**Benchtop pyrosequencer, 24 samples**

**Who and why**
- Public hospital and health laboratories need short DNA sequences read in-house. They buy by tender, and check every stated figure at acceptance.
- 300 instruments a year.

**What it does**
- Reads 24 samples at once, in three rows of eight at the 9 mm ANSI/SLAS pitch, so that eight-channel pipettes fill them.
- Doses six liquids that the laboratory fills in itself: enzyme, substrate and four nucleotides. The filled load weighs up to 0.1 kg.
- Gives each sample one nucleotide every 65 s, in doses of about 0.2 µl, without carrying liquid from sample to sample.
- Keeps samples at 28 °C and agitated, at up to 2,000 cycles a minute.
- Measures the faint light of each sample separately, in a normally lit room.

**Where it stands**
- Laboratory bench, 18 to 30 °C.
- Closed: at most 600 mm deep, 450 mm wide, 480 mm high.
- Open for loading: fits under a shelf 800 mm above the bench.
- At most 32 kg, for two people to lift.

**Power and data**
- Outside approved supplies, nothing above 24 V in the instrument, 110 W in all.
- Works without a PC. Runs and results travel on a USB type A stick up to 10 mm thick.

**Safety and service**
- IEC 61010-1.
- Opening the instrument stops all motion and dosing.
- Liquid leaking inside must not drip on the electronics.
- The laboratory's own technicians reach the main control electronics from the front, on the bench, with hand tools and with the upper covers in place.

The designer's answer:

**Twenty-four wells, six liquids, 65 seconds**

65 s for 24 wells leaves 2.7 s a well. That is slow for a machine, so accuracy and darkness matter more than speed.

Fixed nozzles come to mind first. They would need 6 × 24 = 144 needles, and a small valve is 10 mm wide against a 9 mm well pitch. Moving the samples under a fixed head means moving heater, coolant, agitation and optics with them. So the samples stay and a light cartridge of six needles travels over them on two level axes.

I need no vertical axis. Air pulses shoot the drops, and the tips pass 8 mm above the plate, so nothing touches a sample. A capillary of 0.12 mm bore and 9.5 mm length passes π × 0.06⁴ × 0.05 / (8 × 10⁻⁹ × 9.5) = 27 mm³/s of water at 0.5 bar. That is 0.27 µl in 10 ms, a little less with entry losses, and valve time trims it.

**Reach and drive**

The needles stand in two rows of three at 13 mm. For every needle to reach every well, the bridge must stop between 103.5 and 134.5 mm from its parked place. The carriage must reach 55 mm off centre to get its outer needles to the priming trough. I give 145 mm and ±60 mm. Parked, the head stands clear behind the sample block, so the plate lifts straight out.

The moving mass is about 2.1 kg by my estimate, cartridge included. At 2 m/s² it needs 4.2 N plus the drag of wipers and loops, and a 9 mm step takes 2 × √(0.009 / 2) = 0.13 s. A 0.4 N m stepper on a 20-tooth GT2 pulley (40 mm a turn) holds 0.4 / 0.00637 = 63 N, and I rate it at 30 N running. Both axes use the same motor. The longest move between wells, 89 mm with a change of needle, takes under 0.7 s at 150 mm/s.

The bridge runs on two 12 mm profile rails, the carriage on one. The bridge's belt pulls at its left end, 111 mm off centre. That twists it with 4.2 × 0.111 = 0.5 N m, which two rail blocks 256 mm apart carry easily, so a second belt isn't worth its adjustment. The beam is 10 mm aluminium plate. Even if all of the carriage's 0.84 kg hung at the needles, 48 mm ahead, the beam's twist would lower them by only a few micrometres.

The six valves ride on the carriage. With valves under the deck, six long pipes would have to fill within a 10 ms pulse. Now one 4 mm air tube and one flat cable go through two rolling loops, with the carriage's loop in a tray behind the beam.

**Sealing six reservoirs by hand**

The user drops in the cartridge and shuts a hinged gate with a silicone gasket under it. At 1 bar, six mouths of 9.8 mm push back with 6 × 75 × 0.1 = 45 N. A rigid gate would make that seal depend on tenths of a millimetre. Instead the gasket's plate floats on two springs of 4.27 N/mm, compressed from 15 to 9 mm: 2 × 4.27 × 6 = 51 N. With the heights 1 mm off, 43 N are left, which still hold 0.95 bar in all six; I dose at about 0.5 bar. The catch's tab is pinched against a fixed post, so the thumb doesn't push the carriage along its rail.

**Agitation over fixed optics**

A camera below the wells, with a 20 mm lens at 100 mm, catches (10 / 100)² / 4 = 0.25 % of the light. I put a glass rod of 4 mm under each well and a photodiode under each rod. The rod is split: a short piece orbits with the heated block, and a 29 mm piece stands fixed, 1 mm below it.

That gap rules the mixer. Flexure posts soft enough for the orbit would hold the table only weakly against twisting about its one driven crank, with the farthest wells 78 mm away from it. Three cranks of 0.5 mm throw hold it level and parallel. At 2,000 rpm the table, about 0.57 kg, pulls with 0.57 × 0.0005 × 209² = 12.5 N. The driven crank's cut brass disc gives ⅔ × (22² − 6²)^1.5 × 6 × 0.0085 = 322 g mm, less 26 for its own offset. The table needs 0.5 × 570 = 285, and the idling cranks a little more.

Three rigid cranks would fight over every error of position. The two idlers' bearings therefore sit in nitrile cushions of about 200 N/mm. At the worst misfit of 0.2 mm, two cushions ask at most 2 × 40 × 0.0005 = 0.04 N m, against the motor's 0.05.

**Holding 28 °C in a 30 °C room**

Heating alone can't do it. The block has a 15 W foil heater and coolant passages. A Peltier module on a finned sink chills the coolant, and a pump sends it round. Two EPDM hoses lie in level quarter circles, so 0.5 mm of orbit barely bends them. A heated lid on the carriage spreads over the wells against evaporation. With an outer needle at an end well, its edge reaches only the middle of the well at the other end.

**Frame, skin and darkness**

Moulded covers creep, so neither gantry nor optics hang on them. A 5 mm steel base plate carries four aluminium uprights, two folded braces and a 10 mm milled aluminium deck. The cranks' seats and the dowel holes for rail beams and light guides are cut in the deck from one side in one set-up.

At 300 a year, the covers are ABS, injection moulded in aluminium tools and painted. Thermoforming would not give their screw wells, ribs and light lips. Every cover leans along its mould's pull. Folded parts are laser-cut steel, accurate ones are milled aluminium, the cranks' eccentrics are turned brass, and plate and cartridge are moulded in polystyrene and polypropylene. Rails, motors, hinges, valves, pumps and computer are bought.

Hinging the whole top at the back would lift it to about 820 mm, into the shelf, or, with the hinge low down, swing its rear wall about 130 mm out behind the case. I hinge only the front part, 110 mm from the back, on two gooseneck arms inside the case. Its top front edge rises to 430 + 308 × sin 70° + 15 × cos 70° = 725 mm. Two 2 N m friction hinges hold the hood, which I estimate at 1.5 kg with its middle 0.2 m out: 3 N m. Such hinges commonly vary by 20% and can lose another 20% in wear, which leaves 4 × 0.8 × 0.8 = 2.6 N m. Fully open, at 70°, the hood needs only about 1.5 N m and stays up; left less than about 40° open it would sink, with under 2 N at its front edge.

Foam closes the joints. The strip under the hood's rim, about 800 × 4.5 mm at 5 kPa, pushes back with 18 N, and a 25 N magnet holds against it. An inductive sensor beside the magnet blocks step pulses, mixer and valves when the hood lifts, and switches off compressor, pump and fan. The Peltier module goes off with them, since its heat sink then has no air.

**Assembly and service**

The base is wired from above, and a steel roof is screwed to the left brace over the cooler's board, before the fitted deck goes on. Mixer, rails, bridge and carriage follow, and their leads go into the control board through the open front. Then a steel splash guard slides in over the plugs, with a tongue that reaches out over the computer. Side covers, waist band, front cover, hood and top cover close the case. For service the instrument stays wholly on the bench. Three screws free the front cover. The screen, keypad and front USB leads, which pass in front of the tongue or beside it, are unplugged from the computer, and two more screws free the guard with its tongue.

**Check against the brief**

- 24 samples, six liquids, 9 mm pitch, 0.1 kg load: met. Every needle reaches every well with 5 mm or more of travel left.
- One nucleotide every 65 s: met on motion, under 0.7 s of 2.7 s.
- Dose and carry-over: 0.27 µl worked out at 0.5 bar and trimmed by time; to be tested.
- 2,000 cycles a minute: to be tested on every instrument. The motor is rated for it, but I estimate that one unit in 400 has enough misfit for an idling crank to drop out of step, so each is run to full speed before it leaves. That only finds the fault: tighter holes and throws, or other cushions, must be worked out before release.
- 28 °C at 18 to 30 °C: to be tested.
- Reading in a lit room: to be tested. The deck has many sealed passages, and each is a possible leak. Light straying between wells through the clear plate must be measured too; too much calls for opaque walls.
- Size: met, 525 × 390 × 450 mm against 600 × 450 × 480. Open: met, 725 mm of 800. Mass: met, 28 kg of 32.
- Supplies: met, 24 V and 12 V from outside. Power: with everything on, the listed loads add up to 100 W, which leaves 10 W for steppers, controller, converter losses and a USB stick; to be measured. Whether that suffices must first be worked out from the steppers' winding resistance; if not, block heater and Peltier module must be locked against each other.
- USB: met. The socket has 6.5 mm under its axis, enough for a stick 12 mm thick. Without a PC: computer, screen and six keys are built in; the software isn't shown yet.
- IEC 61010-1: to be tested. Heaters have thermal cut-outs and both supplies are fused.
- Opening stops motion and dosing: not fully shown. Front cover and top cover can each be unscrewed and taken off with the hood shut. Neither has a sensor, and both need one, unless the buyer accepts unplugging first, which is still to be asked. The hood has one; how long mixer and fan run on has to be measured. The brief says all motion, so the hood's circuit stops not only axes, mixer and valves but also fan, pump and compressor under the deck, and the Peltier module with them; how far the block then drifts from 28 °C has to be tested. There is no lock and no separate stop button.
- Drips: met for drops that fall towards control board, computer and cooler's board. A roof over the control board alone would leave the computer and the cooler's board bare, so the guard's tongue covers the one and a roof of its own the other. The overlap is least at the computer's sides, (108 − 100) / 2 = 4 mm. Whether a drop can creep in along a lead has to be tested. Under the light guide block and round the motor shafts, liquid can still pass the deck to detector board and motors; seals must be added there.
- Service from the front: to be tested. The front cover has to dip by about 25 mm as it tilts out from under the band, and its tilt lowers its rear corners by another 12 mm. On short feet it would hang only 17 mm over the bench, and the front would have to be perched on the bench's edge, where it could slip and drop on the technician's fingers. So all four feet are 30 mm taller, and the cover has 17 + 30 = 47 mm under it for those 37 mm. A short hex key should reach its screws with the instrument wholly on the bench; this has to be tried.

Other trade-offs remain. The axes have no encoders, so lost steps show only at the next homing. Until then a run could dose the wrong wells; the software must home after each run and reject a faulty one. The bridge has no brake. If it is pushed onto its front buffers, the hood's steel strike still swings past the chamber lid, but by only 1.3 mm, against which the tolerances must be added up. The mixer's counterweight sits behind the table's centre of mass, so some twisting shake stays in the deck; its effect on the drops' aim is still to be worked out.

design.py (build123d, millimetres) builds the pieces and their assembly, and ends with product, the parts list, where each made piece names the folder of its shop programs. Its other words: bodies: what moves as one, the first standing still; joins: how the copies of a body hold; joints: a tree, each at 0 in the pose drawn; stops: copies that meet at the end of a range; loops: pins that close a linkage; couples: gears, screws, belts and cables; springs: their two ends; cables: drawn only; order: each copy with the way it comes from, and how far; show: about six seconds of the product at work; bends: pressed aside as the other moves; yearly: how many are made in a year; spec: the ratings, loads, sizes and flows of such a product; drives: what moves each axis; tools: tool points with their payload; tolerances: datums, sizes and fits that matter, by piece. Part 1 of 4:

FILE: design.py
"""Benchtop pyrosequencer for 24 samples. +x is the front, +y the operator's right."""
import functools
import math

from build123d import *


# ---------------------------------------------------------------- covers
DEPTH, WIDTH, HEIGHT = 525, 390, 450
WALL = 4
FLANK_R, WIDEST_X = 2500, 130  # seen from above, every flank is an arc
NOSE_HALF = 68  # the raised strip down the middle of hood, band and base
SEAM_GAP = 1

BASE_Z, BASE_HALF, BASE_REAR, BASE_FRONT = 47, 176, 31, 464  # so high over the bench that the front cover can dip and tilt out
BASE_DRAFT, BASE_REAR_LEAN, BASE_FRONT_LEAN = 1.8, 5, 1
BASE_SWEEP, BASE_NOSE, BASE_BULGE = 12, 481, 12
BASE_TOP, BASE_TOP_SEAM, BASE_TOP_FRONT = 268, 242, 230  # behind the band; the front cover is low enough to come out from under it
BASE_STEP_X, APRON_T, APRON_GAP = 462, 3, 1  # a flange on the front cover shuts the room under the ledge
BASE_SEAM = ((394, BASE_Z), (406.5, 138), (415, BASE_TOP))
RIM_IN, FRONT_RIM_X = 27, 453  # floor rims of the grey panels

BAND_Z, BAND_TOP, BAND_FRONT, BAND_FRONT_Z = 238, 286, 500, 249
BAND_DRAFT, BAND_REAR_LEAN, BAND_FRONT_LEAN = 1.5, 8.5, 6
KNEE_X, SLOPE, UNDER_SLOPE = 391, 19, 10
CONSOLE_RISE, CONSOLE_REAR, CONSOLE_STEP = 3, 420, 12
BAND_PULL = 7.2  # the band leaves its mould leaning forward by this angle
OPENING_IN, OPENING_REAR, OPENING_FRONT = 33, 26, 401
BAND_BOSSES_X, BAND_BOSS_IN, BAND_BOSS_R, WELL_FLOOR, BAND_RIBS_X = (60, 220, 360), 24, 6.2, 3, (110, 300, 400)
RIB_EDGE, RIB_DRAFT = 2, 1
TRAP_REAR, TRAP_FRONT, TRAP_CORNER, TRAP_FOAM_WIDE = 21, 407, 8, 8  # a rib under the band stands in foam on the deck and keeps room light out
LIP_HIGH, LIP_GAP, LIP_END = 3, 1, 380  # a lip on the band stands behind the top cover's rim
USB_Y, USB_W, USB_X, USB_Z = 120, 28, 486, 236
USB_FLOOR, USB_ROOM = 1.5, 6.5  # the room under the socket's axis takes a stick 12 thick

TOP_HALF, TOP_REAR, TOP_DRAFT, TOP_REAR_LEAN = 186.5, 10, 2.2, 2.6
SEAM_X, SEAM_Z, SEAM_LEAN, HOOD_GAP = 191, 400, 2, 2
FOAM_T = 3  # soft black polyurethane foam; it presses with 5 kPa when squeezed by a third
HOOD_PROUD, HOOD_FRONT, HOOD_FRONT_Z, HOOD_LEAN = 1.5, 416, 280, 6.5
HANDLE_Z, HANDLE_STEP, HANDLE_BULGE = 302, 8, 13
ROOF = ((-10, 442.2), (SEAM_X, 442.3), (450, 436.4))
COVER_RIDGE = ((40, 435), (200, HEIGHT), (450, 412))
HOOD_RIDGE = ((40, 451), (SEAM_X, HEIGHT), (450, 444))

HOOD_BOSS_X, HOOD_BOSS_Y, HOOD_BOSSES_Z = 387, 137, (380, 416)
STRIKE_X, STRIKE_Z, STRIKE_SCREWS_Y, STRIKE_WIDE = 401, 296, (-10, 10), 52
INSERT_FLATS, INSERT_GROOVE, INSERT_THREAD, INSERTS_LONG, INSERT_BOSS_D = 6, (5.2, 2), 7, (9, 13), 12  # moulded in; each ends on the wall
POT_X, POT_D, POT_HIGH = 389, 10, 16  # the magnet that holds the hood on its foam
# The sensor beside the magnet is set to its gap with a feeler. It lets go when the strike has risen 0.65 at most; the foam seals to 0.8
SENSOR_Y, SENSOR_LONG, SENSOR_GAP = 20, 45, 0.6
COVER_SCREWS = [(y, z) for y in (-115, 115) for z in (332, 415)]

BEZEL_X, BEZEL_LENGTH, BEZEL_HALF, BEZEL_BULGE, BEZEL_T = 429, 84, 58, 9, 2.5
PANE_U, PANE_SIZE, PANE_T = 35, (52, 78), 1
KEY_U, KEY_PITCH, KEY_D, KEY_SWITCH_HIGH = 74, 14, 9, 2.5  # six keys below the screen
CARRIER_BOSSES = [(u, v) for u in (8.2, 58) for v in (-50.3, 50.3)]  # they also locate the bezel in its window
KEYPAD_BOSSES = [(77.4, v) for v in (-50.3, 50.3)]

# ---------------------------------------------------------------- chassis
PLATE_Z, PLATE_T = BASE_Z + WALL, 5
FLOOR_Z = PLATE_Z + PLATE_T
DECK_Z, DECK_T, DECK_REAR, DECK_FRONT, DECK_HALF = 260, 10, 17, 412, 178
DECK_TOP = DECK_Z + DECK_T
FEET = [(x, side * y) for x, y in ((64, 159), (444, 140)) for side in (-1, 1)]
UPRIGHTS = [(x, y) for x in (72, 380) for y in (-128, 128)]
UPRIGHT_D, UPRIGHT_CHAMFER, UPRIGHT_TAP = 22, 0.5, (5, 14)
BRACE_X, BRACE_Y, BRACE_LONG, BRACE_HOLES, BRACE_REACH = 215, 142, 250, (-90, 0, 90), 11
GUARD_REAR, GUARD_FRONT, GUARD_HALF, GUARD_HIGH, GUARD_SLOPE = 246, 378, 88, 81, 5  # inside sizes
GUARD_LEG, GUARD_REACH, GUARD_LIP, GUARD_POST_HIGH = 32, 50, 8, 70  # the feet reach out from under the deck
GUARD_TONGUE = 80  # covers the computer
COOLER_ROOF_X, COOLER_ROOF_Z, COOLER_ROOF_SIZE, COOLER_ROOF_SCREWS = 160, 126, (92, 65), (-32, 32)
GUARD_SCREWS, GUARD_POSTS = ([(x, side * (GUARD_HALF - GUARD_LEG / 2)) for side in (-1, 1)] for x in (GUARD_FRONT + GUARD_REACH, GUARD_REAR + 7))
PANEL_SCREWS = ((110, 159), (240, 157), (365, 148))
FRONT_SCREWS = [(460, y) for y in (-70, 0, 70)]
REAR_T, REAR_HALF, REAR_X, WINDOW_T = 1.5, 160, 34.5, 2
REAR_SCREWS_Y, REAR_FOOT_X, REAR_HEAD_X = (-95, 0, 95), 47.5, 29.5
REAR_PARTS = {"switch": (125, 165), "24 V": (125, 125), "12 V": (95, 125), "usb": (95, 165), "lamp": (65, 125), "button": (-110, 80), "window": (-70, 80)}

# ---------------------------------------------------------------- hood hinge
HINGE_X, HINGE_Z, HOOD_OPEN = 110, 430, 70
CHEEK_Y, STEEL_T, THIN_T = 152, 2, 1
ARM_Y = CHEEK_Y + 2.5
NECK_R, ARM_W, ARM_T, SPOKE_ANGLE = 85, 14, 4, -72
TAIL_ANGLE, STOP_R = 185, 32
CHEEK_SCREWS = [(x, side * 139) for x in (48, 82) for side in (-1, 1)]
HINGE_SCREW_PITCH, HINGE_SQUARE, STOP_D = 26, 5.5, 8.5

# ---------------------------------------------------------------- gantry
PARK_X, Y_TRAVEL, X_REACH = 211, 145, 60  # so far back that the hood's strike swings past the chamber lid with the bridge on its front buffers
RAIL_Y, RAIL_PITCH, Y_RAIL, X_RAIL = 128, 25, 195, 170  # MGN12 rails
RAIL_WIDE, BLOCK_HIGH, BLOCK_LONG, BLOCK_WIDE, BLOCK_HOLES = 12, 13, 45.4, 27, 20  # MGN12H blocks
RAIL_BEAM_LONG, RAIL_BEAM_WIDE, RAIL_BEAM_HIGH = 220, 20, 19  # so low that the chamber lid passes over the buffers
RAIL_BEAM_SCREWS, RAIL_BEAM_DOWELS, BEAM_DOWEL_D = (-75, 0, 75), (-95, 95), 3.05
PIN_D = 3
RAIL_Z = DECK_TOP + RAIL_BEAM_HIGH
FOOT_LONG, FOOT_WIDE, FOOT_HIGH, FOOT_LIP, FOOT_LEDGE = 36, 30, 25, 2, (6, 5.5)
FOOT_Z = RAIL_Z + BLOCK_HIGH
FOOT_FRONT_HOLES, FOOT_SIDE_HOLES, FOOT_SIDE_Z = (10.5, 20), (-4.5, 4.5), 15
HOLDER_BACK, HOLDER_FRONT, HOLDER_HALF, HOLDER_HIGH, HOLDER_GRIP = 32.5, 16.5, 30, 42, 7
CARRIAGE_X = PARK_X - HOLDER_BACK
BEAM_X, BEAM_T, BEAM_HALF = CARRIAGE_X - STEEL_T - BLOCK_HIGH, 10, 146
BEAM_Z, BEAM_WAIST, BEAM_TOP, LOBE_Y = FOOT_Z + FOOT_LEDGE[1], 349, 373, 104
FOOT_X = BEAM_X - BEAM_T - FOOT_LONG / 2
Y_RAIL_X = FOOT_X + Y_TRAVEL / 2
X_RAIL_Z, X_PULLEY_Y, X_PULLEY_Z = 328, 124, 351
X_RAIL_PINS = [(y, X_RAIL_Z - (RAIL_WIDE + PIN_D) / 2) for y in (-62.5, 62.5)]  # the rail lies on them
HOLDER_PINS = [(y, X_RAIL_Z + (BLOCK_WIDE + PIN_D) / 2) for y in (-14, 14)]  # they rest on the rail's block
SHELF_SCREWS = [(y, 348) for y in (-26, 26)]
MOTOR_HOLES, MOTOR_PILOT, MOTOR_SIDE = 31, 22, 42.3  # NEMA 17 face
SEAT_SLIP = 0.02  # a bored seat's play on a pilot or a bearing
PILOT_SEAT = MOTOR_PILOT + SEAT_SLIP
PULLEY_R, BELT_T, BELT_W, BELT_OFF = 6.1, 0.6, 6, 5  # GT2, 20 teeth; the belt's middle lies BELT_OFF over its plate
MM_A_TURN, BELT_SQUEEZE = 40, 0.1
BRACKET_Y = -RAIL_Y + FOOT_WIDE / 2
Y_BELT_Y = BRACKET_Y + STEEL_T + BELT_T + PULLEY_R
Y_MOTOR_X, Y_IDLER_X = 105, 325
CLAMP_LONG, CLAMP_PITCH, CLAMP_OFF, CLAMP_T = 29, 22, 8, 4
TOOTH_PITCH, TOOTH_GAP, TOOTH_DEEP = 2, 1.4, 0.8  # takes GT2 teeth
SHELF_Z, SHELF_HALF, SHELF_LONG = X_PULLEY_Z + PULLEY_R + BELT_T, 38, 88
X_SWITCH_Y, FLAG_X, Y_SWITCH = 110, BEAM_X - 21, (92, RAIL_Y - FOOT_WIDE / 2 - 0.5)
SWITCH_HOLES = 19
BUFFER_D, BUFFER_HIGH = 10, 12  # higher than the rail, so that the block's end meets it
LOOP_X, LOOP_Z, BEAM_CLIPS_Y = 150, 332, (-60, 50)
CLIP_LONG, CLIP_AXIS = 14, 5  # a lead lies so far over a clip's foot
TRAY_Z, TRAY_T, TRAY_X, TRAY_Y, TRAY_TAB = 307, 1.5, (102, 136), (-80, 103), (-45, 35)
TRAY_SCREWS, LEDGE_CLIP_X, LEDGE_WIDE = [(y, 341) for y in (-35, 25)], 82, 30
X_CLIP, X_TUBE_X, X_RIBBON_X = (118, 31), 110, 121  # the X loop's clips, one under the shelf and one in the tray
X_BOW_Y, Y_BOW_X = -38, 57  # where each rolling loop turns down, with the carriage centred and the bridge parked

# ---------------------------------------------------------------- dispensing head
LID_Z, LID_T, LID_SIZE = 304, 3, (60, 152)
FLOOR_T, FLOOR_RECESS, SEAT_PLAY, SEAT_LEAD = 5, 3.5, 0.2, 1.2
HOLDER_Z = LID_Z + LID_T + FLOOR_T
FLOOR_SCREWS = [(x, y) for x in (-20, 1) for y in (-26.3, 26.3)]
CARTRIDGE_SIZE, CARTRIDGE_HIGH, CARTRIDGE_WALL, CHANNEL_PITCH = (32, 45), 46, 1.2, 13
CARTRIDGE_Z = HOLDER_Z - FLOOR_RECESS
CHANNELS = [(i * CHANNEL_PITCH / 2, j * CHANNEL_PITCH) for i in (-1, 1) for j in (-1, 0, 1)]
NEEDLE_LONG, NEEDLE_GUARD = 6.5, 1  # the skirt reaches past the tips
NEEDLE_SEAT = NEEDLE_LONG + NEEDLE_GUARD
NEEDLE_Z = CARTRIDGE_Z + NEEDLE_SEAT
BEAD_HIGH, FIN_X, FIN_T, WEB_T, WEB_DEEP = 0.8, 24, 2.2, 1.2, 12
GASKET_T, GASKET_SQUEEZE, GATE_OPEN, WAVE_GAP = 4, 0.5, 95, 0.6
# The gasket's plate floats under the gate on two springs of 4.3 N/mm: 51 N on the six beads, and 43 to 60 N if the heights are 1 off
SEAL_T, SEAL_FLOAT, SEAL_EAR, SEAL_SCREWS = 4, 1.5, (16, 56), [(0, -23), (0, 23)]
SPRING_WIRE, SPRING_D, SPRING_COILS, SPRING_FREE, SPRING_FITTED = 1, 9, 4, 15, 9
KNUCKLE_T, KNUCKLE_STEPS, GATE_T, GATE_WINDOW, SHOULDER_SCREW_D = 8, (5.5, 8), 9, (21, 33.5), 4
GATE_TOP, CATCH_PIN_Z = SEAL_FLOAT + GATE_T, SEAL_FLOAT + GATE_T / 2  # over the pivot
GATE_X = 10 - HOLDER_BACK  # so far back that the open gate lets the cartridge straight up
GATE_Z = CARTRIDGE_Z + CARTRIDGE_HIGH + GASKET_T - GASKET_SQUEEZE + SEAL_T
CHANNEL_HALF = CARTRIDGE_SIZE[1] / 2 + SEAT_PLAY
HOLDER_WALL = HOLDER_BACK - CARTRIDGE_SIZE[0] / 2 - SEAT_PLAY  # flush with the floor's recess
CATCH_X, CATCH_T, CATCH_WIDE, CATCH_TAB, CATCH_SCREWS_Z = 10.5, 0.6, 12, 22, (4.5, 11.5)
POST_ROOT, POST_LEAN, POST_LONG = 17, 18, 70
MANIFOLD_X, MANIFOLD_SIZE, VALVE_PITCH = BEAM_X - 24, (28, 76, 14), 11
VALVES_Y = [(k - 2.5) * VALVE_PITCH for k in range(6)]
VALVE_SCREWS, VALVE_PORTS, OUTLET_Z = 21, (-4, 2), 4
MANIFOLD_SCREWS = [(5, y) for y in (-VALVE_PITCH, VALVE_PITCH)]

# ---------------------------------------------------------------- mixer, block and optics
WELLS_X, WELL_PITCH = 330, 9  # the 9 mm pitch of ANSI/SLAS microplates
WELLS = [((i - 1) * WELL_PITCH, (j - 3.5) * WELL_PITCH) for i in range(3) for j in range(8)]
WELL_DEEP, PRIMING_Y, PRIMING_SIZE, WELL_PLATE_SIZE, WELL_PLATE_T = 4, 42, (24, 7.6), (35, 92), 1
THROW, JOURNAL_SLIP = 0.5, 0.01
# No ring is pressed on metal, so that the small bearings keep their play: each slips in, and is clamped or set with retaining compound
IDLER_BEARING_D, TABLE_BEARING_D = 13 + SEAT_SLIP, 16 + SEAT_SLIP
TABLE_BEARING_T, TABLE_HOLE_D = 5, 13.5
CUSHION_D, CUSHION_LIP, CUSHION_GRIP = 20, 1, 0.2  # the idling cranks' bearings float in the table on rubber, 40 Shore A: about 200 N/mm
CRANKS = [(-62, 0), (20, -72), (20, 72)]  # from the middle of the wells; the first is driven
ECCENTRIC_Z, WEIGHT_D, WEIGHT_T = DECK_TOP + 1, 44, 6  # the driven crank carries the whole counterweight
IDLER_HUB_D = 13  # the idling cranks are turned through their cushions, and are light so that they keep step
ECCENTRIC_HIGH, JOURNAL_D, SHOULDER_D, WEIGHT_FLAT = WEIGHT_T + 6, 8 - SEAT_SLIP, 10, 6
SHAFT_D, SHAFT_SLIP, COLLAR_D, COLLAR_T, IDLER_ENDS = 5, 0.02, 7.4, 1, (-7.8, 12)
IDLER_TAP = (3, 6.5)
TABLE_Z, TABLE_T = ECCENTRIC_Z + WEIGHT_T + 1, 8
HEAT_Z, HEAT_T, HEAT_REAR, HEAT_FRONT, HEAT_HALF = TABLE_Z + TABLE_T + 0.5, 14, -41, 28, 54
HEAT_TOP = HEAT_Z + HEAT_T
HEAT_SCREWS = [(x, y) for x in (-25, 23.5) for y in (-43, 43)]
PASSAGE_X, PASSAGE_Z = 16, 5.5
HOSE_D, NIPPLE_D, NIPPLE_BORE, ELBOW_D, ELBOW_REACH = 8, 6, 3.5, 9, (9, 23)  # the front elbow reaches past the rear one
BULKHEADS, BULKHEAD_HIGH, BULKHEAD_LONG = [(232, -14), (210, -14)], 12, 16
SCOOP_WIDE, SCOOP_DEEP, SCOOP_ENDS = 20, 8, (-36.5, 47.5)  # a fingertip gets under each end of the well plate
MAGNETS = [(22.5, y) for y in (-25, 25)]
FRAME_X, FRAME_DOWN, FRAME_T, FRAME_OPEN = -34, 3.5, 1.5, 100
GUIDE_D, GUIDE_TOP, TOWER_SIZE, GUIDE_FLANGE = 4, HEAT_Z - 1, (28, 74), 4
GUIDE_BORE, GUIDE_LONG, WELL_GUIDE_LONG = GUIDE_D + 0.1, 29, HEAT_T - WELL_DEEP - 0.5
GUIDE_SCREWS = [(x, y) for x in (-20, 20) for y in (-25, 25)]
GUIDE_DOWELS, GUIDE_DOWEL_D = [(0, -44), (6, 44)], 3.05
SPACER_HIGH, BOARD_T = 5, 1.6
DETECTOR_Z = DECK_Z - SPACER_HIGH - BOARD_T
SHIELD_SIZE, SHIELD_ROOM, SHIELD_HIGH, SHIELD_FLOOR, SHIELD_SCREWS = (74, 128), (68, 108), 24, 3, [(0, -59), (0, 59)]
SHIELD_WAY, BUSH_GRIP, BUSH_FLANGE = (34, 12), 0.08, 1.5
DECK_WAYS = {"carriage": (205, 88, 24), "block": (270, -58, 12), "rear": (46, 114, 12)}
# where each lead passes its grommet, and its diameter
CORE_D, RIBBON_WIDE = 1.3, 13
LEADS = {"carriage": {"air": (-4, -6, 4), "X motor": (-4, 0, 3.5), "X home": (-4, 6, 3), "flat": (4, 0, 1)}, "rear": {"Y home": (0, 0, 3)},
         "block": {"heater plus": (-1, 2, CORE_D), "heater minus": (1, 2, CORE_D), "sensor plus": (-1, -2, CORE_D), "sensor minus": (1, -2, CORE_D)}}

# ---------------------------------------------------------------- under the deck
SINK_X, SINK_Y, SINK_LONG, SINK_WIDE, SINK_HIGH = 150, -30, 120, 80, 83
SINK_SCREWS = [(x, y) for x in (-45, 45) for y in (-30, 30)]
FAN_HOLES, FAN_T = 71.5, 25  # 80 mm fan
TEC_T, COLD_SIDE, COLD_T, COLD_HOLES, COLD_TURN_Y = 4, 60, 14, 50, -16
COLD_Z = FLOOR_Z + SINK_HIGH + TEC_T
TANK, PUMP, COMPRESSOR, RESERVOIR = (92, 70), (175, 70), (275, -115), (280, 115)
FILLER, NECK_D, NECK_THREAD, CAP_D, FILLER_HOLE = (0, -14), 24, 11, 30, 33  # the tank's neck comes up through the deck
CAP_Z = DECK_TOP + BUSH_FLANGE
TANK_SCREWS, PUMP_SCREWS = [(0, -42), (0, 42)], [(0, -26), (0, 26)]
COMPRESSOR_MOUNTS = [(x, y) for x in (-34, 34) for y in (-17, 17)]
RESERVOIR_SCREWS = [(-72, 0), (72, 0)]
STANDOFF_HIGH = 12
DECK_CLIPS = [(160, -60), (140, 106)]
BOARD_Z = PLATE_Z + STANDOFF_HIGH
# each board: its middle, its size, and how far its holes lie from the edges
BOARDS = {"control": ((316, 0), (112, 164), 5), "computer": ((415, 0), (72, 100), 4), "cooler": ((160, -108), (80, 60), 4.5),
          "detector": ((WELLS_X, 0), (64, 104), 5), "carriage": ((BEAM_X - 57, 0), (32, 76), 4.5)}
PLUG_POSTS = {"control": [(-51, 20), (51, 0)]}  # more holes, beside the long rows of plugs
EARTHED = ("control", "detector")  # the rear left hole of each is plated, and bonds its ground to the chassis

# the middle of each keyed plug on its board
PLUGS = {
    "control": {"supply": (-34, -72), "compressor": (-8, -73), "block heater": (4, -73), "block sensor": (15, -73), "coolant sensor": (25, -73), "cooler": (37, -73),
                "Y motor": (-49, -40), "mixer": (-49, 0), "X motor": (-49, 40), "computer": (49, 15), "detector": (49, -22),
                "X home": (-38, 73), "Y home": (-27, 73), "hood": (-16, 73), "carriage": (5, 72), "pressure": (27, 73), "bleed": (38, 73)},
    "cooler": {"supply": (-22, -21), "button": (-33, -4), "level light": (-33, 8), "lamp": (-22, 23), "fan": (-11, 23), "pump": (0, 23), "Peltier": (20, 22), "control": (33, -8)},
    "carriage": {"control": (-8, 0), "heater": (-7, -23), "sensor": (-7, 23), **{f"valve {k + 1}": (11, (k - 2.5) * 8.5) for k in range(6)}},
    "detector": {"control": (-22, 0)}, "keypad": {"computer": (0, 0)}}


def board_holes(name):
    _, (long, wide), edge = BOARDS[name]
    return [(i * (long / 2 - edge), j * (wide / 2 - edge)) for i in (-1, 1) for j in (-1, 1)] + PLUG_POSTS.get(name, [])


CENTRE_MIN = (Align.CENTER, Align.CENTER, Align.MIN)
CENTRE_MAX = (Align.CENTER, Align.CENTER, Align.MAX)
CUT = Mode.SUBTRACT


def tan(degrees):
    return math.tan(math.radians(degrees))


def flank(x, half):
    """Half the width at x of a plan whose widest place is half."""
    return half - FLANK_R + math.sqrt(FLANK_R**2 - (x - WIDEST_X) ** 2)


def ledge(x):
    """Height of the sloping plane that the ledge and the top cover's rim share."""
    return BAND_TOP - (x - KNEE_X) * tan(SLOPE)


def at(x, y, z, up=(0, 0, 1), along=None):
    """A place whose z axis points up that way."""
    return Location(Plane((x, y, z), x_dir=along, z_dir=up))


def shifted(points, by):
    return [(x + by[0], y + by[1]) for x, y in points]


def square(pitch):
    return [(i * pitch / 2, j * pitch / 2) for i in (-1, 1) for j in (-1, 1)]


def polar(r, degrees):
    return r * math.cos(math.radians(degrees)), r * math.sin(math.radians(degrees))


def rail_holes(length):
    count = int(length // RAIL_PITCH) + 1
    return [(k - (count - 1) / 2) * RAIL_PITCH for k in range(count)]


UP, DOWN, FORE, AFT, RIGHT, LEFT = (0, 0, 1), (0, 0, -1), (1, 0, 0), (-1, 0, 0), (0, 1, 0), (0, -1, 0)
PITCH = {2: 0.4, 3: 0.5, 4: 0.7, 5: 0.8, 6: 1, 8: 1.25}
CLEAR = {2: 2.4, 3: 3.4, 4: 4.5, 5: 5.5, 8: 8.5}
COUNTERBORE = {3: 6.5, 4: 8, 5: 10}
CLINCH_HOLE = {3: 4.2, 4: 5.4}
PIN_SEAT = 2.98  # reamed, for a pressed ISO 2338 pin of 3
SUNK_D = 6.8  # countersink for ISO 10642 M3
DRILL_POINT, JIG_POINT, LEAD_IN = 140, 118, 0.3


def drill(places, d, depth, point=False, angle=DRILL_POINT):
    """Holes that run down the z axis of each place; a blind one may end in the drill's point."""
    with Locations(*places):
        Cylinder(d / 2, depth, align=CENTRE_MAX, mode=CUT)
        if point:
            with Locations((0, 0, -depth)):
                Cone(0, d / 2, d / 2 / tan(angle / 2), align=CENTRE_MAX, mode=CUT)


def tap(places, size, depth):
    """Blind tapped holes: the thread, and the core hole that runs on below it."""
    drill(places, size, depth)
    drill(places, size - PITCH[size], depth + 3 * PITCH[size], point=True)


def lead_in(places, d):
    """Chamfers the mouths of holes that take a bearing, pin or pilot."""
    with Locations(*places):
        Cone(d / 2, d / 2 + LEAD_IN, LEAD_IN, align=CENTRE_MAX, mode=CUT)


def seat(places, d, depth, point=False):
    drill(places, d, depth, point)
    lead_in(places, d)


def counterbore(places, size, depth, sunk):
    drill(places, CLEAR[size], depth)
    drill(places, COUNTERBORE[size], sunk)


def on_top(points, z):
    return [Pos(x, y, z) for x, y in points]


def underneath(points, z=0):
    return [at(x, y, z, DOWN) for x, y in points]


def cut_circles(points, d):
    with Locations(*points):
        Circle(d / 2, mode=CUT)


def fold(plane, start, end, angle, thickness, radius):
    """Adds the bend along an edge of the sheet that lies on the plane, and gives the plane of the flange beyond it:
    x along the edge from its middle, y outward. The flange lies left of the edge; a positive angle folds up."""
    a, b = plane.from_local_coords(start), plane.from_local_coords(end)
    edge = Plane((a + b) / 2, x_dir=b - a, z_dir=plane.z_dir)
    hinge = Axis(edge.origin + edge.z_dir * (thickness + radius if angle > 0 else -radius), edge.x_dir * math.copysign(1, angle))
    lift = edge.z_dir * thickness
    revolve(Face(Wire.make_polygon([a, b, b + lift, a + lift])), hinge, abs(angle))
    turned = lambda v: v.rotate(Axis((0, 0, 0), hinge.direction), abs(angle))
    return Plane(hinge.position + turned(edge.origin - hinge.position), x_dir=edge.x_dir, z_dir=turned(edge.z_dir))


def flange(plane, wide, long, thickness, holes=(), d=0, corner=2):
    """A plain flange with round corners, on the plane that fold gave."""
    with BuildSketch(plane) as outline:
        Rectangle(wide, long, align=(Align.CENTER, Align.MIN))
        fillet(outline.vertices().group_by(Axis.Y)[-1], corner)
        if holes:
            cut_circles(holes, d)
    extrude(outline.sketch, thickness, dir=plane.z_dir)


def turned(*profile):
    """A round body from the (r, z) corners of its half section."""
    with BuildPart() as body:
        with BuildSketch(Plane.XZ):
            Polygon(*profile, align=None)
        revolve(axis=Axis.Z)
    return body.part


SCREEN = Pos(BEZEL_X, 0, ledge(BEZEL_X) + CONSOLE_RISE) * Rot(0, SLOPE, 0)
REAR = at(REAR_X, 0, FLOOR_Z, (-1, 0, -tan(BASE_REAR_LEAN)), LEFT)
BAND_BOSSES = [(x, side * round(flank(x, WIDTH / 2) - BAND_BOSS_IN)) for x in BAND_BOSSES_X for side in (-1, 1)]
KEYS = [(KEY_U, (k - 2.5) * KEY_PITCH) for k in range(6)]


# ---------------------------------------------------------------- the skin
def plan(z, rear, front, half, corner, sweep=0):
    """The case seen from above: straight back, arched flanks, a straight or swept front."""
    with BuildSketch(Plane.XY.offset(z)) as outline:
        with BuildLine():
            for side in (1, -1):
                ThreePointArc(*[(x, side * flank(x, half)) for x in (rear, (rear + front) / 2, front)])
            Line((rear, -flank(rear, half)), (rear, flank(rear, half)))
            ends = (front, -flank(front, half)), (front, flank(front, half))
            ThreePointArc(ends[0], (front + sweep, 0), ends[1]) if sweep else Line(*ends)
        make_face()
        if corner:
            fillet(outline.vertices(), corner)
    return outline.sketch


def nose(z, rear, front, half, bulge, corner, flare=0):
    """The middle strip seen from above, with its bulging front."""
    with BuildSketch(Plane.XY.offset(z)) as outline:
        with BuildLine():
            Polyline((front, half), (rear, half + flare), (rear, -half - flare), (front, -half))
            ThreePointArc((front, -half), (front + bulge, 0), (front, half))
        make_face()
        fillet(outline.vertices().group_by(Axis.X)[-1], corner)
    return outline.sketch


def across(points, y0=-300, y1=300):
    """A side view's polygon, run across the case."""
    with BuildPart() as prism:
        with BuildSketch(Plane.XZ.offset(-y1)):
            Polygon(*points, align=None)
        extrude(amount=y1 - y0, dir=(0, -1, 0))
    return prism.part


def above(arc, drop=0):
    """All that lies over a roof line."""
    (x0, z0), _, (x1, z1) = arc = [(x, z - drop) for x, z in arc]
    with BuildPart() as sky:
        with BuildSketch(Plane.XZ):
            with BuildLine():
                ThreePointArc(*arc)
                Polyline((x1, z1), (x1, 480), (x0, 480), (x0, z0))
            make_face()
        extrude(amount=300, both=True)
    return sky.part


def top_edges(part):
    return max((f for f in part.faces() if f.normal_at().Z > 0.9), key=lambda f: f.area).edges()


@functools.cache
def tub(inset=0.0):
    """The grey base as one body; with an inset, the room inside it."""
    levels = (BASE_Z + inset, BASE_TOP + 20)
    with BuildPart() as body:
        loft([plan(z, BASE_REAR + inset - (z - BASE_Z) * tan(BASE_REAR_LEAN), BASE_FRONT - inset + (z - BASE_Z) * tan(BASE_FRONT_LEAN),
                   BASE_HALF - inset + (z - BASE_Z) * tan(BASE_DRAFT), max(3 - inset, 1), BASE_SWEEP) for z in levels], ruled=True)
        loft([nose(z, BASE_FRONT - 20, BASE_NOSE - inset + (z - BASE_Z) * tan(BASE_FRONT_LEAN), NOSE_HALF - 3 - inset + (z - BASE_Z) * tan(BASE_FRONT_LEAN),
                   BASE_BULGE - inset / 4, max(3 - inset, 1)) for z in levels], ruled=True)
    return body.part


def band_front(z):
    return BAND_FRONT + (z - BAND_FRONT_Z) * tan(BAND_FRONT_LEAN)


@functools.cache
def waist(inset=0.0):
    """The blue band as one body, not yet cut off below."""
    levels, drop = (200, BAND_TOP + 10), inset / math.cos(math.radians(SLOPE))
    edge = 0 if inset else 2.5
    with BuildPart() as wings:
        loft([plan(z, inset + (z - BAND_Z) * tan(BAND_REAR_LEAN), band_front(z) - inset, WIDTH / 2 - inset - (z - BAND_Z) * tan(BAND_DRAFT), max(4 - inset, 1))
              for z in levels], ruled=True)
        knee = KNEE_X - inset * tan(SLOPE / 2)
        add(across([(-20, BAND_TOP - inset), (knee, BAND_TOP - inset), (540, ledge(540) - drop), (540, 330), (-20, 330)]), mode=CUT)
        if edge:
            fillet([e for f in wings.faces() if f.normal_at().Z > 0.9 for e in f.edges() if abs(e.center().X - knee) > 1 or abs(e.center().Y) > 1], edge)
    with BuildPart() as console:
        loft([nose(z, CONSOLE_REAR + inset + (z - BAND_TOP) * tan(SLOPE), band_front(z) + CONSOLE_STEP - inset, NOSE_HALF - inset - (z - BAND_FRONT_Z) * tan(3),
                   DEPTH - BAND_FRONT - CONSOLE_STEP - inset / 4, max(4 - inset, 1)) for z in levels], ruled=True)
        add(across([(x, ledge(x) + CONSOLE_RISE - drop) for x in (360, 540)] + [(540, 330), (360, 330)]), mode=CUT)
        if edge:
            fillet(top_edges(console.part), edge - 0.5)
    return wings.part + console.part


@functools.cache
def under_band():
    """All that lies below the band's lower edge."""
    with BuildPart() as under:
        with BuildSketch(Plane.XZ) as side:
            Polygon((-100, BAND_Z), (-100, 60), (640, 60), (640, BAND_Z - (640 - KNEE_X) * tan(UNDER_SLOPE)), (KNEE_X, BAND_Z), align=None)
            fillet(side.vertices().sort_by_distance((KNEE_X, BAND_Z))[0], 200)
        extrude(amount=300, both=True)
    return under.part


def top_rear(z):
    return TOP_REAR + (z - BAND_TOP) * tan(TOP_REAR_LEAN)


def hood_front(z):
    return HOOD_FRONT - (z - HOOD_FRONT_Z) * tan(HOOD_LEAN)


def top_half(z):
    return TOP_HALF - (z - BAND_TOP) * tan(TOP_DRAFT)


@functools.cache
def upper(ridge_line, proud=0.0, inset=0.0):
    """Top cover and hood as one body, not yet cut to their rims."""
    levels = (260, 460)
    with BuildPart() as wings:
        loft([plan(z, top_rear(z) + inset, hood_front(z) - inset, top_half(z) + proud - inset, max(4 - inset, 1)) for z in levels], ruled=True)
        add(above(ROOF, inset), mode=CUT)
        if not inset:
            fillet(top_edges(wings.part), 3)
    with BuildPart() as ridge:
        loft([nose(z, 50, hood_front(z) + HANDLE_STEP - inset, NOSE_HALF - inset - (z - 375) * tan(1), HANDLE_BULGE - inset / 4, max(4 - inset, 1), flare=5)
              for z in levels], ruled=True)
        add(above(ridge_line, inset), mode=CUT)
        add(across([(x, HANDLE_Z + inset + (x - HOOD_FRONT) * tan(3)) for x in (20, 460)] + [(460, 200), (20, 200)]), mode=CUT)
        if not inset:
            fillet([e for e in top_edges(ridge.part) if e.center().X > 60], 3)
    return wings.part + ridge.part


def seam(z):
    return SEAM_X - (z - SEAM_Z) * tan(SEAM_LEAN)


def hood_side(gap):
    """All that lies ahead of the upright seam and over the slanting one, by a gap."""
    lift = gap / math.cos(math.radians(SLOPE))
    knee = seam(ledge(SEAM_X)) + gap
    return across([(seam(470) + gap, 470), (knee, ledge(knee) + lift), (520, ledge(520) + lift), (520, 470)])


def ahead_of_seam(gap):
    """All that lies ahead of the base's curved seam, by a gap."""
    with BuildPart() as ahead:
        with BuildSketch(Plane.XZ):
            with BuildLine():
                arc = ThreePointArc(*[(x + gap, z) for x, z in BASE_SEAM])
                low, high = arc @ 0 - (arc % 0) * 40, arc @ 1 + (arc % 1) * 40
                Polyline(arc @ 1, high, (560, high.Y), (560, low.Y), low, arc @ 0)
            make_face()
        extrude(amount=300, both=True)
    return ahead.part


def over_base():
    return across([(-40, BASE_TOP), (404, BASE_TOP), (412, BASE_TOP_SEAM), (BASE_STEP_X, BASE_TOP_FRONT), (560, BASE_TOP_FRONT), (560, 320), (-40, 320)])


# ---------------------------------------------------------------- covers
def panel_opening():
    """What the left side panel leaves free: the middle of floor and back, and a notch for the foot."""
    x, y = FEET[0]
    with BuildPart() as room:
        loft([plan(z, -40, 520, BASE_HALF - RIM_IN + (z - BASE_Z) * tan(3), 0) for z in (BASE_Z, 300)], ruled=True)
        with BuildSketch(Plane.XY.offset(BASE_Z)) as notch:
            SlotCenterPoint((x, y + 10), (x, y), 18)
        extrude(notch.sketch, WALL + 1, taper=-3)
    return room.part


def make_left_panel():
    with BuildPart() as panel:
        add(tub())
        for room in (tub(WALL), over_base(), ahead_of_seam(-SEAM_GAP / 2), panel_opening()):
            add(room, mode=CUT)
        split(bisect_by=Plane.XZ, keep=Keep.TOP)
        drill(on_top([(x, -y) for x, y in PANEL_SCREWS], PLATE_Z), CLEAR[4], WALL)
    return panel.part


def make_right_panel():
    with BuildPart() as panel:
        add(mirror(make_left_panel(), Plane.XZ, mode=Mode.PRIVATE))
    return panel.part


def front_opening():
    with BuildPart() as room:
        loft([plan(z, 300, FRONT_RIM_X + (z - BASE_Z) * tan(3), BASE_HALF - WALL - 1 + (z - BASE_Z) * tan(3), 0) for z in (BASE_Z, PLATE_Z + 1)], ruled=True)
    return room.part


APRON_X = band_front(BAND_Z - (DEPTH - KNEE_X) * tan(UNDER_SLOPE)) - WALL - APRON_GAP  # it passes the band's lowest edge
APRON_NOSE, APRON_BULGE = APRON_X + CONSOLE_STEP, DEPTH - BAND_FRONT - CONSOLE_STEP - 1


def make_front_cover():
    z, inset = BASE_TOP_FRONT - APRON_T, WALL + APRON_GAP
    with BuildPart() as cover:
        add(tub())
        for outline in (plan(z, BASE_STEP_X + 1, APRON_X, WIDTH / 2 - inset, 3), nose(z, BASE_FRONT, APRON_NOSE, NOSE_HALF - inset, APRON_BULGE, 3)):
            extrude(outline, APRON_T, dir=UP)
        for room in (tub(WALL), over_base(), front_opening()):
            add(room, mode=CUT)
        add(ahead_of_seam(SEAM_GAP / 2), mode=Mode.INTERSECT)
        drill(on_top(FRONT_SCREWS, PLATE_Z), CLEAR[4], WALL)
    return cover.part


def usb_notch(inset=0.0):
    with BuildPart() as notch:
        with BuildSketch(Plane.XY.offset(USB_Z)) as floor:
            with Locations((USB_X + 20, USB_Y)):
                Rectangle(40 - 2 * inset, USB_W - 2 * inset)
        extrude(floor.sketch, 25, taper=-3)
    return notch.part


def band_windows():
    """The work opening, the display's window and the USB notch."""
    with BuildPart() as opening:
        loft([plan(z, OPENING_REAR - grow, OPENING_FRONT + grow, WIDTH / 2 - OPENING_IN + grow, 10 + grow)
              for z in (274, 294) for grow in [(z - 282) * tan(BAND_PULL + 3)]], ruled=True)
    with BuildPart() as window:
        loft([nose(n, 5.5 - grow, BEZEL_LENGTH - 4.5 + grow, BEZEL_HALF - 5 + grow / 4, BEZEL_BULGE - 2, 2)
              for n in (-WALL - 2, 2) for grow in [(n + WALL) * tan(SLOPE - BAND_PULL + 3)]], ruled=True)
    return [opening.part, SCREEN * window.part, usb_notch()]


def band_rib(x, side):
    """A rib inside the band's skirt that backs the top of a grey panel."""
    pull = Plane((x, 0, BASE_TOP), x_dir=(0, side, 0), z_dir=(tan(BAND_PULL), 0, 1))
    near = flank(x - 4, BASE_HALF + (BASE_TOP - BASE_Z) * tan(BASE_DRAFT)) + 1
    with BuildPart() as rib:
        loft([pull.offset(n) * Face(Wire.make_polygon([(near - n / 50, -t), (near + 14, -t), (near + 14, t), (near - n / 50, t)]))
              for n, t in ((-16, 0.9), (18, 1.3))], ruled=True)
        add(waist(WALL / 2), mode=Mode.INTERSECT)
    return rib.part


def band_wells():
    """The insides of the six screw wells, tapered so that they draw along the leaning pull."""
    taper, deep = tan(BAND_PULL + 1.5), BAND_TOP + 2 - DECK_TOP - WELL_FLOOR
    with BuildPart() as wells:
        with Locations(*on_top(BAND_BOSSES, DECK_TOP)):
            Cone(CLEAR[4] / 2, CLEAR[4] / 2 + WELL_FLOOR * taper, WELL_FLOOR, align=CENTRE_MIN)
        with Locations(*on_top(BAND_BOSSES, DECK_TOP + WELL_FLOOR)):
            Cone(4.2, 4.2 + deep * taper, deep, align=CENTRE_MIN)
    return wells.part


def band_fence(edge_z, root_z, rear, front, half, corner):
    """A rib that runs all round the band; its middle line is given at its edge, and it leans with the pull."""
    with BuildPart() as fence:
        for way, mode in ((1, Mode.ADD), (-1, CUT)):
            loft([Pos((z - edge_z) * tan(BAND_PULL), 0) * plan(z, rear - grow, front + grow, half + grow, corner + grow)
                  for z in (edge_z, root_z) for grow in [way * (RIB_EDGE / 2 + abs(z - edge_z) * tan(RIB_DRAFT))]], ruled=True, mode=mode)
    return fence.part


def make_band():
    inset = WALL + LIP_GAP + RIB_EDGE / 2
    trap = band_fence(DECK_TOP + FOAM_T * 2 / 3, BAND_TOP - 1, TRAP_REAR, TRAP_FRONT, WIDTH / 2 - BAND_BOSS_IN, TRAP_CORNER) & waist(WALL / 2)
    lip = band_fence(BAND_TOP + LIP_HIGH, BAND_TOP - 1, TOP_REAR + inset + 0.5, HOOD_FRONT, TOP_HALF - inset, 4) - across([(LIP_END, 270), (520, 270), (520, 300), (LIP_END, 300)])
    with BuildPart() as band:
        add(waist())
        add(waist(WALL), mode=CUT)
        add(under_band(), mode=CUT)
        with Locations(*on_top(BAND_BOSSES, DECK_TOP)):
            Cone(BAND_BOSS_R, BAND_BOSS_R + 13 * tan(BAND_PULL + 1.5), 13, align=CENTRE_MIN)
        add([band_rib(x, side) for x in BAND_RIBS_X for side in (-1, 1)])
        add([trap, lip])
        add(band_windows(), mode=CUT)
        add(band_wells(), mode=CUT)
    return band.part


def make_deck_seal():
    """A foam frame on the deck, under the band's rib; it hugs the six bosses."""
    inner, outer = (plan(0, TRAP_REAR - grow, TRAP_FRONT + grow, WIDTH / 2 - BAND_BOSS_IN + grow, TRAP_CORNER + grow) for grow in (-TRAP_FOAM_WIDE / 2, TRAP_FOAM_WIDE / 2))
    with BuildPart() as seal:
        with BuildSketch():
            add(outer)
            add(inner, mode=CUT)
            with Locations(*BAND_BOSSES):
                Circle(BAND_BOSS_R + 5)
            add(outer, mode=Mode.INTERSECT)
            cut_circles(BAND_BOSSES, 2 * BAND_BOSS_R)
        extrude(amount=FOAM_T, dir=UP)
    return seal.part


def cover_screw(y, z):
    """Where a screw's head bears on the top cover's back."""
    return at(top_rear(z), y, z, (-1, 0, tan(TOP_REAR_LEAN)), LEFT)


def under_cover():
    return across([(-100, BAND_TOP), (600, BAND_TOP), (600, 150), (-100, 150)])


def make_top_cover(drilled=True):
    with BuildPart() as cover:
        add(upper(COVER_RIDGE))
        for room in (upper(COVER_RIDGE, 0, WALL), hood_side(0), under_cover(), across([(KNEE_X - 3, 270), (520, 270), (520, 300), (KNEE_X - 3.7, 300)])):
            add(room, mode=CUT)
        if drilled:
            drill([cover_screw(y, z) * Pos(0, 0, 1) for y, z in COVER_SCREWS], CLEAR[4], WALL + 2)
    return cover.part


HOOD_BOSSES = [at(HOOD_BOSS_X, side * HOOD_BOSS_Y, z, AFT) for side in (-1, 1) for z in HOOD_BOSSES_Z]
STRIKE_BOSSES = [at(STRIKE_X, y, STRIKE_Z, AFT) for y in STRIKE_SCREWS_Y]
SHORT_INSERTS, LONG_INSERTS = HOOD_BOSSES[1::2] + STRIKE_BOSSES, HOOD_BOSSES[::2]


def insert_body(long):
    """A closed insert's outside: the hexagon holds it against turning, the groove against pulling out."""
    d, wide = INSERT_GROOVE
    with BuildPart() as body:
        hexagon(-long, INSERT_FLATS, long)
        add(ring(d, 2 * INSERT_FLATS, wide, -(long + wide) / 2), mode=CUT)
    return body.part


def hood_inserts():
    return [place * insert_body(long) for places, long in zip((SHORT_INSERTS, LONG_INSERTS), INSERTS_LONG) for place in places]


def make_hood():
    with BuildPart() as hood:
        add(upper(HOOD_RIDGE, HOOD_PROUD))
        add(upper(HOOD_RIDGE, HOOD_PROUD, WALL), mode=CUT)
        add(hood_side(HOOD_GAP), mode=Mode.INTERSECT)
        for place in HOOD_BOSSES + STRIKE_BOSSES:
            long = hood_front(place.position.Z) - WALL - place.position.X
            with Locations(place):
                Cone(INSERT_BOSS_D / 2 + 0.3, INSERT_BOSS_D / 2, long + 1.5, align=CENTRE_MAX)
        add(hood_inserts(), mode=CUT)
    return hood.part


def make_hood_strike():
    """A steel angle in the hood's front that lands on the magnet and covers the sensor. Origin on the magnet's face."""
    t, half = STEEL_T, STRIKE_WIDE / 2
    edge, screws = STRIKE_X - POT_X - 2 * t, STRIKE_Z - DECK_TOP - POT_HIGH - 2 * t
    with BuildPart() as strike:
        with BuildSketch() as foot:
            with Locations((edge, 0)):
                Rectangle(edge + POT_D / 2 + 2, STRIKE_WIDE, align=(Align.MAX, Align.CENTER))
            fillet(foot.vertices().group_by(Axis.X)[0], 4)
        extrude(amount=t)
        flange(fold(Plane.XY, (edge, half), (edge, -half), 90, t, t), STRIKE_WIDE, screws + 5, t, [(y, screws) for y in STRIKE_SCREWS_Y], CLEAR[4])
    return strike.part


SEAL = at(KNEE_X, 0, BAND_TOP, (tan(SLOPE), 0, 1), (1, 0, -tan(SLOPE)))
CORNER_X = seam(ledge(SEAM_X))  # where the upright seam meets the slanting one


def make_light_seal():
    """A foam strip under the hood's slanting rim, drawn in the plane of that rim."""
    cos = math.cos(math.radians(SLOPE))
    spot = lambda x, inset, side: ((x - KNEE_X) / cos, side * (flank(x, top_half(ledge(x)) + HOOD_PROUD) - inset))
    with BuildPart() as seal:
        with BuildSketch(Plane.XY.offset(HOOD_GAP - FOAM_T)):
            with BuildLine():
                for inset in (1.5, 6):
                    front = HOOD_FRONT - inset
                    for side in (-1, 1):
                        ThreePointArc(*[spot(x, inset, side) for x in (CORNER_X + HOOD_GAP, 300, front)])
                    Line(spot(front, inset, -1), spot(front, inset, 1))
                for side in (-1, 1):
                    Line(spot(CORNER_X + HOOD_GAP, 1.5, side), spot(CORNER_X + HOOD_GAP, 6, side))
            make_face()
        extrude(amount=FOAM_T)
    return seal.part


SEAM = at(SEAM_X, 0, SEAM_Z, (1, 0, tan(SEAM_LEAN)), RIGHT)


def make_seam_strip():
    """A foam arch on the top cover's front edge, drawn in the plane of that edge."""
    low, roof, ridge = ledge(CORNER_X + FOAM_T), ROOF[1][1], NOSE_HALF + 1.8
    half = lambda side, top: [(y, z - SEAM_Z) for y, z in (*[(flank(SEAM_X, top_half(z)) - side, z) for z in (low, roof - top)], (ridge - top, roof - top), (ridge - top, HEIGHT - top))]
    arch = lambda points: points + [(-y, z) for y, z in points[::-1]]
    with BuildPart() as strip:
        with BuildSketch():
            Polygon(*arch(half(0.7, 2)), *arch(half(5, 5.5))[::-1], align=None)
        extrude(amount=FOAM_T)
    return strip.part

def bezel_windows():
    with BuildPart() as windows:
        with BuildSketch(Plane.XY.offset(BEZEL_T - PANE_T)):
            with Locations((PANE_U, 0)):
                RectangleRounded(PANE_SIZE[0] + 0.4, PANE_SIZE[1] + 0.4, 1.2)
        extrude(amount=2)
        with BuildSketch():
            with Locations((PANE_U, 0)):
                RectangleRounded(PANE_SIZE[0] - 4, PANE_SIZE[1] - 4, 1)
            with Locations(*KEYS):
                Circle(KEY_D / 2 + 0.25)
        extrude(amount=BEZEL_T + 1, taper=-3)
    return windows.part


def bezel_pilots():
    with BuildPart() as pilots:
        with Locations(*on_top(CARRIER_BOSSES + KEYPAD_BOSSES, -WALL)):
            Cone(0.9, 0.83, 5.5, align=CENTRE_MIN)
    return pilots.part


def make_bezel():
    with BuildPart() as bezel:
        extrude(nose(0, 0, BEZEL_LENGTH, BEZEL_HALF, BEZEL_BULGE, 1.5), BEZEL_T, dir=UP)
        chamfer(bezel.edges().group_by(Axis.Z)[-1], 1)
        add(bezel_windows(), mode=CUT)
        with Locations(*on_top(CARRIER_BOSSES + KEYPAD_BOSSES, 0)):
            Cone(2.5, 2.6, WALL, align=CENTRE_MAX)
        add(bezel_pilots(), mode=CUT)
    return bezel.part


def make_pane():
    with BuildPart() as pane:
        with BuildSketch():
            RectangleRounded(*PANE_SIZE, 1)
        extrude(amount=PANE_T)
    return pane.part


def key_hollows():
    with BuildPart() as hollows:
        with Locations(*[(0, v) for _, v in KEYS]):
            Cone(5.7, 4.4, KEY_SWITCH_HIGH + 0.3, align=CENTRE_MIN)
    return hollows.part


def make_key_mat():
    """Six keys on one web; each stands on a thin cone over its switch and has a shoulder under the bezel."""
    with BuildPart() as mat:
        with BuildSketch():
            RectangleRounded(13, 6 * KEY_PITCH, 2)
        extrude(amount=1)
        with Locations(*[(0, v) for _, v in KEYS]):
            Cone(6.3, 4.9, WALL, align=CENTRE_MIN)
            Cone(KEY_D / 2 + 0.1, KEY_D / 2 - 0.1, WALL + BEZEL_T + 0.8, align=CENTRE_MIN)
        add(key_hollows(), mode=CUT)
        fillet(mat.edges().group_by(Axis.Z)[-1], 0.6)
    return mat.part


def make_screen_carrier():
    with BuildPart() as carrier:
        with BuildSketch():
            with Locations((31.5, 0)):
                RectangleRounded(65, 118, 3)
            with Locations((PANE_U, 0)):
                RectangleRounded(30, 56, 4, mode=CUT)
            cut_circles(CARRIER_BOSSES, 2.6)
        extrude(amount=REAR_T)
    return carrier.part


USB_SOCKET = at(USB_X + 2, USB_Y, USB_Z + USB_FLOOR + USB_ROOM, FORE, RIGHT)
USB_BODY = (14.5, 7, 16)


def make_usb_surround():
    """Lines the notch in the ledge and holds the front USB socket, whose back stands on a shoulder."""
    wide, high, long = USB_BODY
    with BuildPart() as surround:
        add(usb_notch(0.1))
        add(waist(), mode=Mode.INTERSECT)
        with Locations((USB_X + 2, USB_Y, USB_Z + USB_FLOOR)):
            Box(30, USB_W - 4, 30, align=(Align.MIN, Align.CENTER, Align.MIN), mode=CUT)
        with Locations(USB_SOCKET * Pos(0, 0, -1)):
            Box(19, 10, long + 1, align=CENTRE_MAX)
        with Locations(USB_SOCKET):
            Box(wide + 0.2, high + 0.2, long, align=CENTRE_MAX, mode=CUT)
            Box(wide - 3, high - 2, long + 2, align=CENTRE_MAX, mode=CUT)  # for the lead with its plug
    return surround.part


# ---------------------------------------------------------------- chassis
BRACE_SCREWS = [(BRACE_X + x, side * (BRACE_Y + BRACE_REACH)) for side in (-1, 1) for x in BRACE_HOLES]
LOWER_BOARD_HOLES = [p for name in ("control", "computer", "cooler") for p in shifted(board_holes(name), BOARDS[name][0])]
BASE_PLATE_TAPS = ([(x, side * y) for x, y in PANEL_SCREWS for side in (-1, 1)] + FRONT_SCREWS + shifted(TANK_SCREWS, TANK) + shifted(PUMP_SCREWS, PUMP)
                   + shifted(COMPRESSOR_MOUNTS, COMPRESSOR) + shifted(RESERVOIR_SCREWS, RESERVOIR) + BRACE_SCREWS + GUARD_SCREWS)


def make_base_plate():
    with BuildPart() as plate:
        with BuildSketch():
            add(plan(0, 38, BASE_FRONT - 6, BASE_HALF - WALL - 1.5, 6, BASE_SWEEP))
            cut_circles(FEET, CLEAR[8])
            cut_circles(UPRIGHTS, CLEAR[5])
            cut_circles([(REAR_FOOT_X, y) for y in REAR_SCREWS_Y] + shifted(SINK_SCREWS, (SINK_X, SINK_Y)), CLEAR[4])
            cut_circles(LOWER_BOARD_HOLES, CLINCH_HOLE[3])
            cut_circles(BASE_PLATE_TAPS, 4)
            cut_circles(GUARD_POSTS, 3)
            with Locations((222, SINK_Y)), GridLocations(0, 12, 1, 8):  # the cooler's air inlet
                SlotOverall(22, 6, mode=CUT)
        extrude(amount=PLATE_T)
    return plate.part


def make_upright():
    long = DECK_Z - FLOOR_Z
    with BuildPart() as post:
        Cylinder(UPRIGHT_D / 2, long, align=CENTRE_MIN)
        chamfer(post.edges().filter_by(GeomType.CIRCLE), UPRIGHT_CHAMFER)
        tap([Pos(0, 0, long), at(0, 0, 0, DOWN)], *UPRIGHT_TAP)
    return post.part


def make_side_brace():
    """A channel between base plate and deck that keeps the frame from racking. Inner face on z = 0, y up."""
    t, half, high = STEEL_T, BRACE_LONG / 2, DECK_Z - FLOOR_Z
    with BuildPart() as brace:
        with BuildSketch():
            with Locations((0, high / 2)):
                Rectangle(BRACE_LONG, high - 4 * t)
                with GridLocations(120, 0, 2, 1):
                    Circle(20, mode=CUT)
            # both braces are alike; the left one carries the cooler board's roof
            cut_circles([(COOLER_ROOF_X + x - BRACE_X, COOLER_ROOF_Z - FLOOR_Z) for x in COOLER_ROOF_SCREWS], CLEAR[4])
        extrude(amount=t)
        for way, y, hole in ((-1, 2 * t, CLEAR[4]), (1, high - 2 * t, CLINCH_HOLE[4])):
            beyond = fold(Plane.XY, (-way * half, y), (way * half, y), 90, t, t)
            flange(beyond, BRACE_LONG, BRACE_REACH + 2, t, [(x, BRACE_REACH - 2 * t) for x in BRACE_HOLES], hole)
    return brace.part


GUARD_ROOF = Plane((GUARD_REAR + STEEL_T - polar(STEEL_T, GUARD_SLOPE)[1], 0, GUARD_HIGH), x_dir=(1, 0, tan(GUARD_SLOPE)), z_dir=(-tan(GUARD_SLOPE), 0, 1))


def make_splash_guard():
    """A roof over the control board, with a tongue over the computer. What drips from the deck runs off its back, toward the air inlet in the base plate.
    Its back only rests on two buffers, so that it goes in and comes out by the front, over the plugged board."""
    t, half = STEEL_T, GUARD_HALF
    long = (GUARD_FRONT - GUARD_REAR - 2 * t) / math.cos(math.radians(GUARD_SLOPE))
    with BuildPart() as guard:
        with BuildSketch(GUARD_ROOF):
            Rectangle(long, 2 * half, align=(Align.MIN, Align.CENTER))
            Rectangle(long + GUARD_TONGUE, 2 * (half - GUARD_LEG - t), align=(Align.MIN, Align.CENTER))
        extrude(amount=t)
        flange(fold(GUARD_ROOF, (0, -half), (0, half), GUARD_SLOPE - 90, t, t), 2 * half, GUARD_LIP, t)
        for y in (half, GUARD_LEG - half):  # two legs; the leads and the computer have the room between them
            leg = fold(GUARD_ROOF, (long, y), (long, y - GUARD_LEG), -90 - GUARD_SLOPE, t, t)
            high = leg.origin.Z - 2 * t
            with BuildSketch(leg) as outline:
                Rectangle(GUARD_LEG, high, align=(Align.CENTER, Align.MIN))
            extrude(outline.sketch, t, dir=leg.z_dir)
            foot = fold(leg, (-GUARD_LEG / 2, high), (GUARD_LEG / 2, high), 90, t, t)
            holes = [tuple(foot.to_local_coords(Vector(*screw)))[:2] for screw in GUARD_SCREWS]
            flange(foot, GUARD_LEG, GUARD_REACH + 3, t, holes, CLEAR[4])
    return guard.part


def make_cooler_roof():
    """Hangs on the left brace over the cooler board, and sheds toward the heat sink. Its face on the brace is on z = 0, its screws on y = 0."""
    t, (wide, long), top = STEEL_T, COOLER_ROOF_SIZE, 9
    with BuildPart() as roof:
        with BuildSketch():
            with Locations((0, top)):
                Rectangle(wide, 16, align=(Align.CENTER, Align.MAX))
            cut_circles([(x, 0) for x in COOLER_ROOF_SCREWS], CLINCH_HOLE[4])
        extrude(amount=t)
        flange(fold(Plane.XY, (-wide / 2, top), (wide / 2, top), 90 + GUARD_SLOPE, t, t), wide, long, t)
    return roof.part


def make_rear_panel():
    """Outer face on z = 0, y up the panel from the base plate."""
    sheet, lean, r = Plane.XY.offset(-REAR_T), BASE_REAR_LEAN, REAR_T
    high = (DECK_Z - FLOOR_Z) / math.cos(math.radians(lean))
    back = [(r + REAR_T) * tan(angle / 2) for angle in (90 - lean, 90 + lean)]
    low, top = back[0], high - back[1]
    with BuildPart() as panel:
        with BuildSketch(sheet):
            with Locations((0, (low + top) / 2)):
                Rectangle(2 * REAR_HALF, top - low)
            with Locations((-SINK_Y, 50)), GridLocations(9, 38, 10, 2):  # the cooler's air outlet
                SlotOverall(33, 5, rotation=90, mode=CUT)
            with Locations((-45, 170)), GridLocations(9, 0, 14, 1):
                SlotOverall(26, 5, rotation=90, mode=CUT)
            with Locations(REAR_PARTS["switch"]):
                Rectangle(19.2, 12.9, mode=CUT)
            with Locations(REAR_PARTS["usb"]):
                Rectangle(12.4, 11.4, mode=CUT)
            with Locations(REAR_PARTS["window"]):
                SlotOverall(70, 14, rotation=90, mode=CUT)
            cut_circles([REAR_PARTS["24 V"]], 16.2)
            cut_circles([REAR_PARTS[name] for name in ("12 V", "button", "lamp")], 8.2)
        extrude(amount=REAR_T)
        corners = (REAR_X, REAR_X - (DECK_Z - FLOOR_Z) * tan(lean))
        for y, way, angle, screws_x, corner, set_back in zip((low, top), (-1, 1), (90 - lean, 90 + lean), (REAR_FOOT_X, REAR_HEAD_X), corners, back):
            reach = screws_x - corner - set_back
            beyond = fold(sheet, (-way * REAR_HALF, y), (way * REAR_HALF, y), -angle, REAR_T, r)
            flange(beyond, 2 * REAR_HALF, reach + 7, REAR_T, [(y, reach) for y in REAR_SCREWS_Y], CLINCH_HOLE[4])
    return panel.part


def make_level_window():
    with BuildPart() as pane:
        with BuildSketch():
            RectangleRounded(26, 82, 3)
        extrude(amount=WINDOW_T)
    return pane.part


SHAFTS = shifted(CRANKS, (WELLS_X - THROW, 0))
DECK_MOTORS = [(Y_MOTOR_X, Y_BELT_Y), SHAFTS[0]]
Y_SWITCH_SCREWS = shifted([(0, -SWITCH_HOLES / 2), (0, SWITCH_HOLES / 2)], Y_SWITCH)
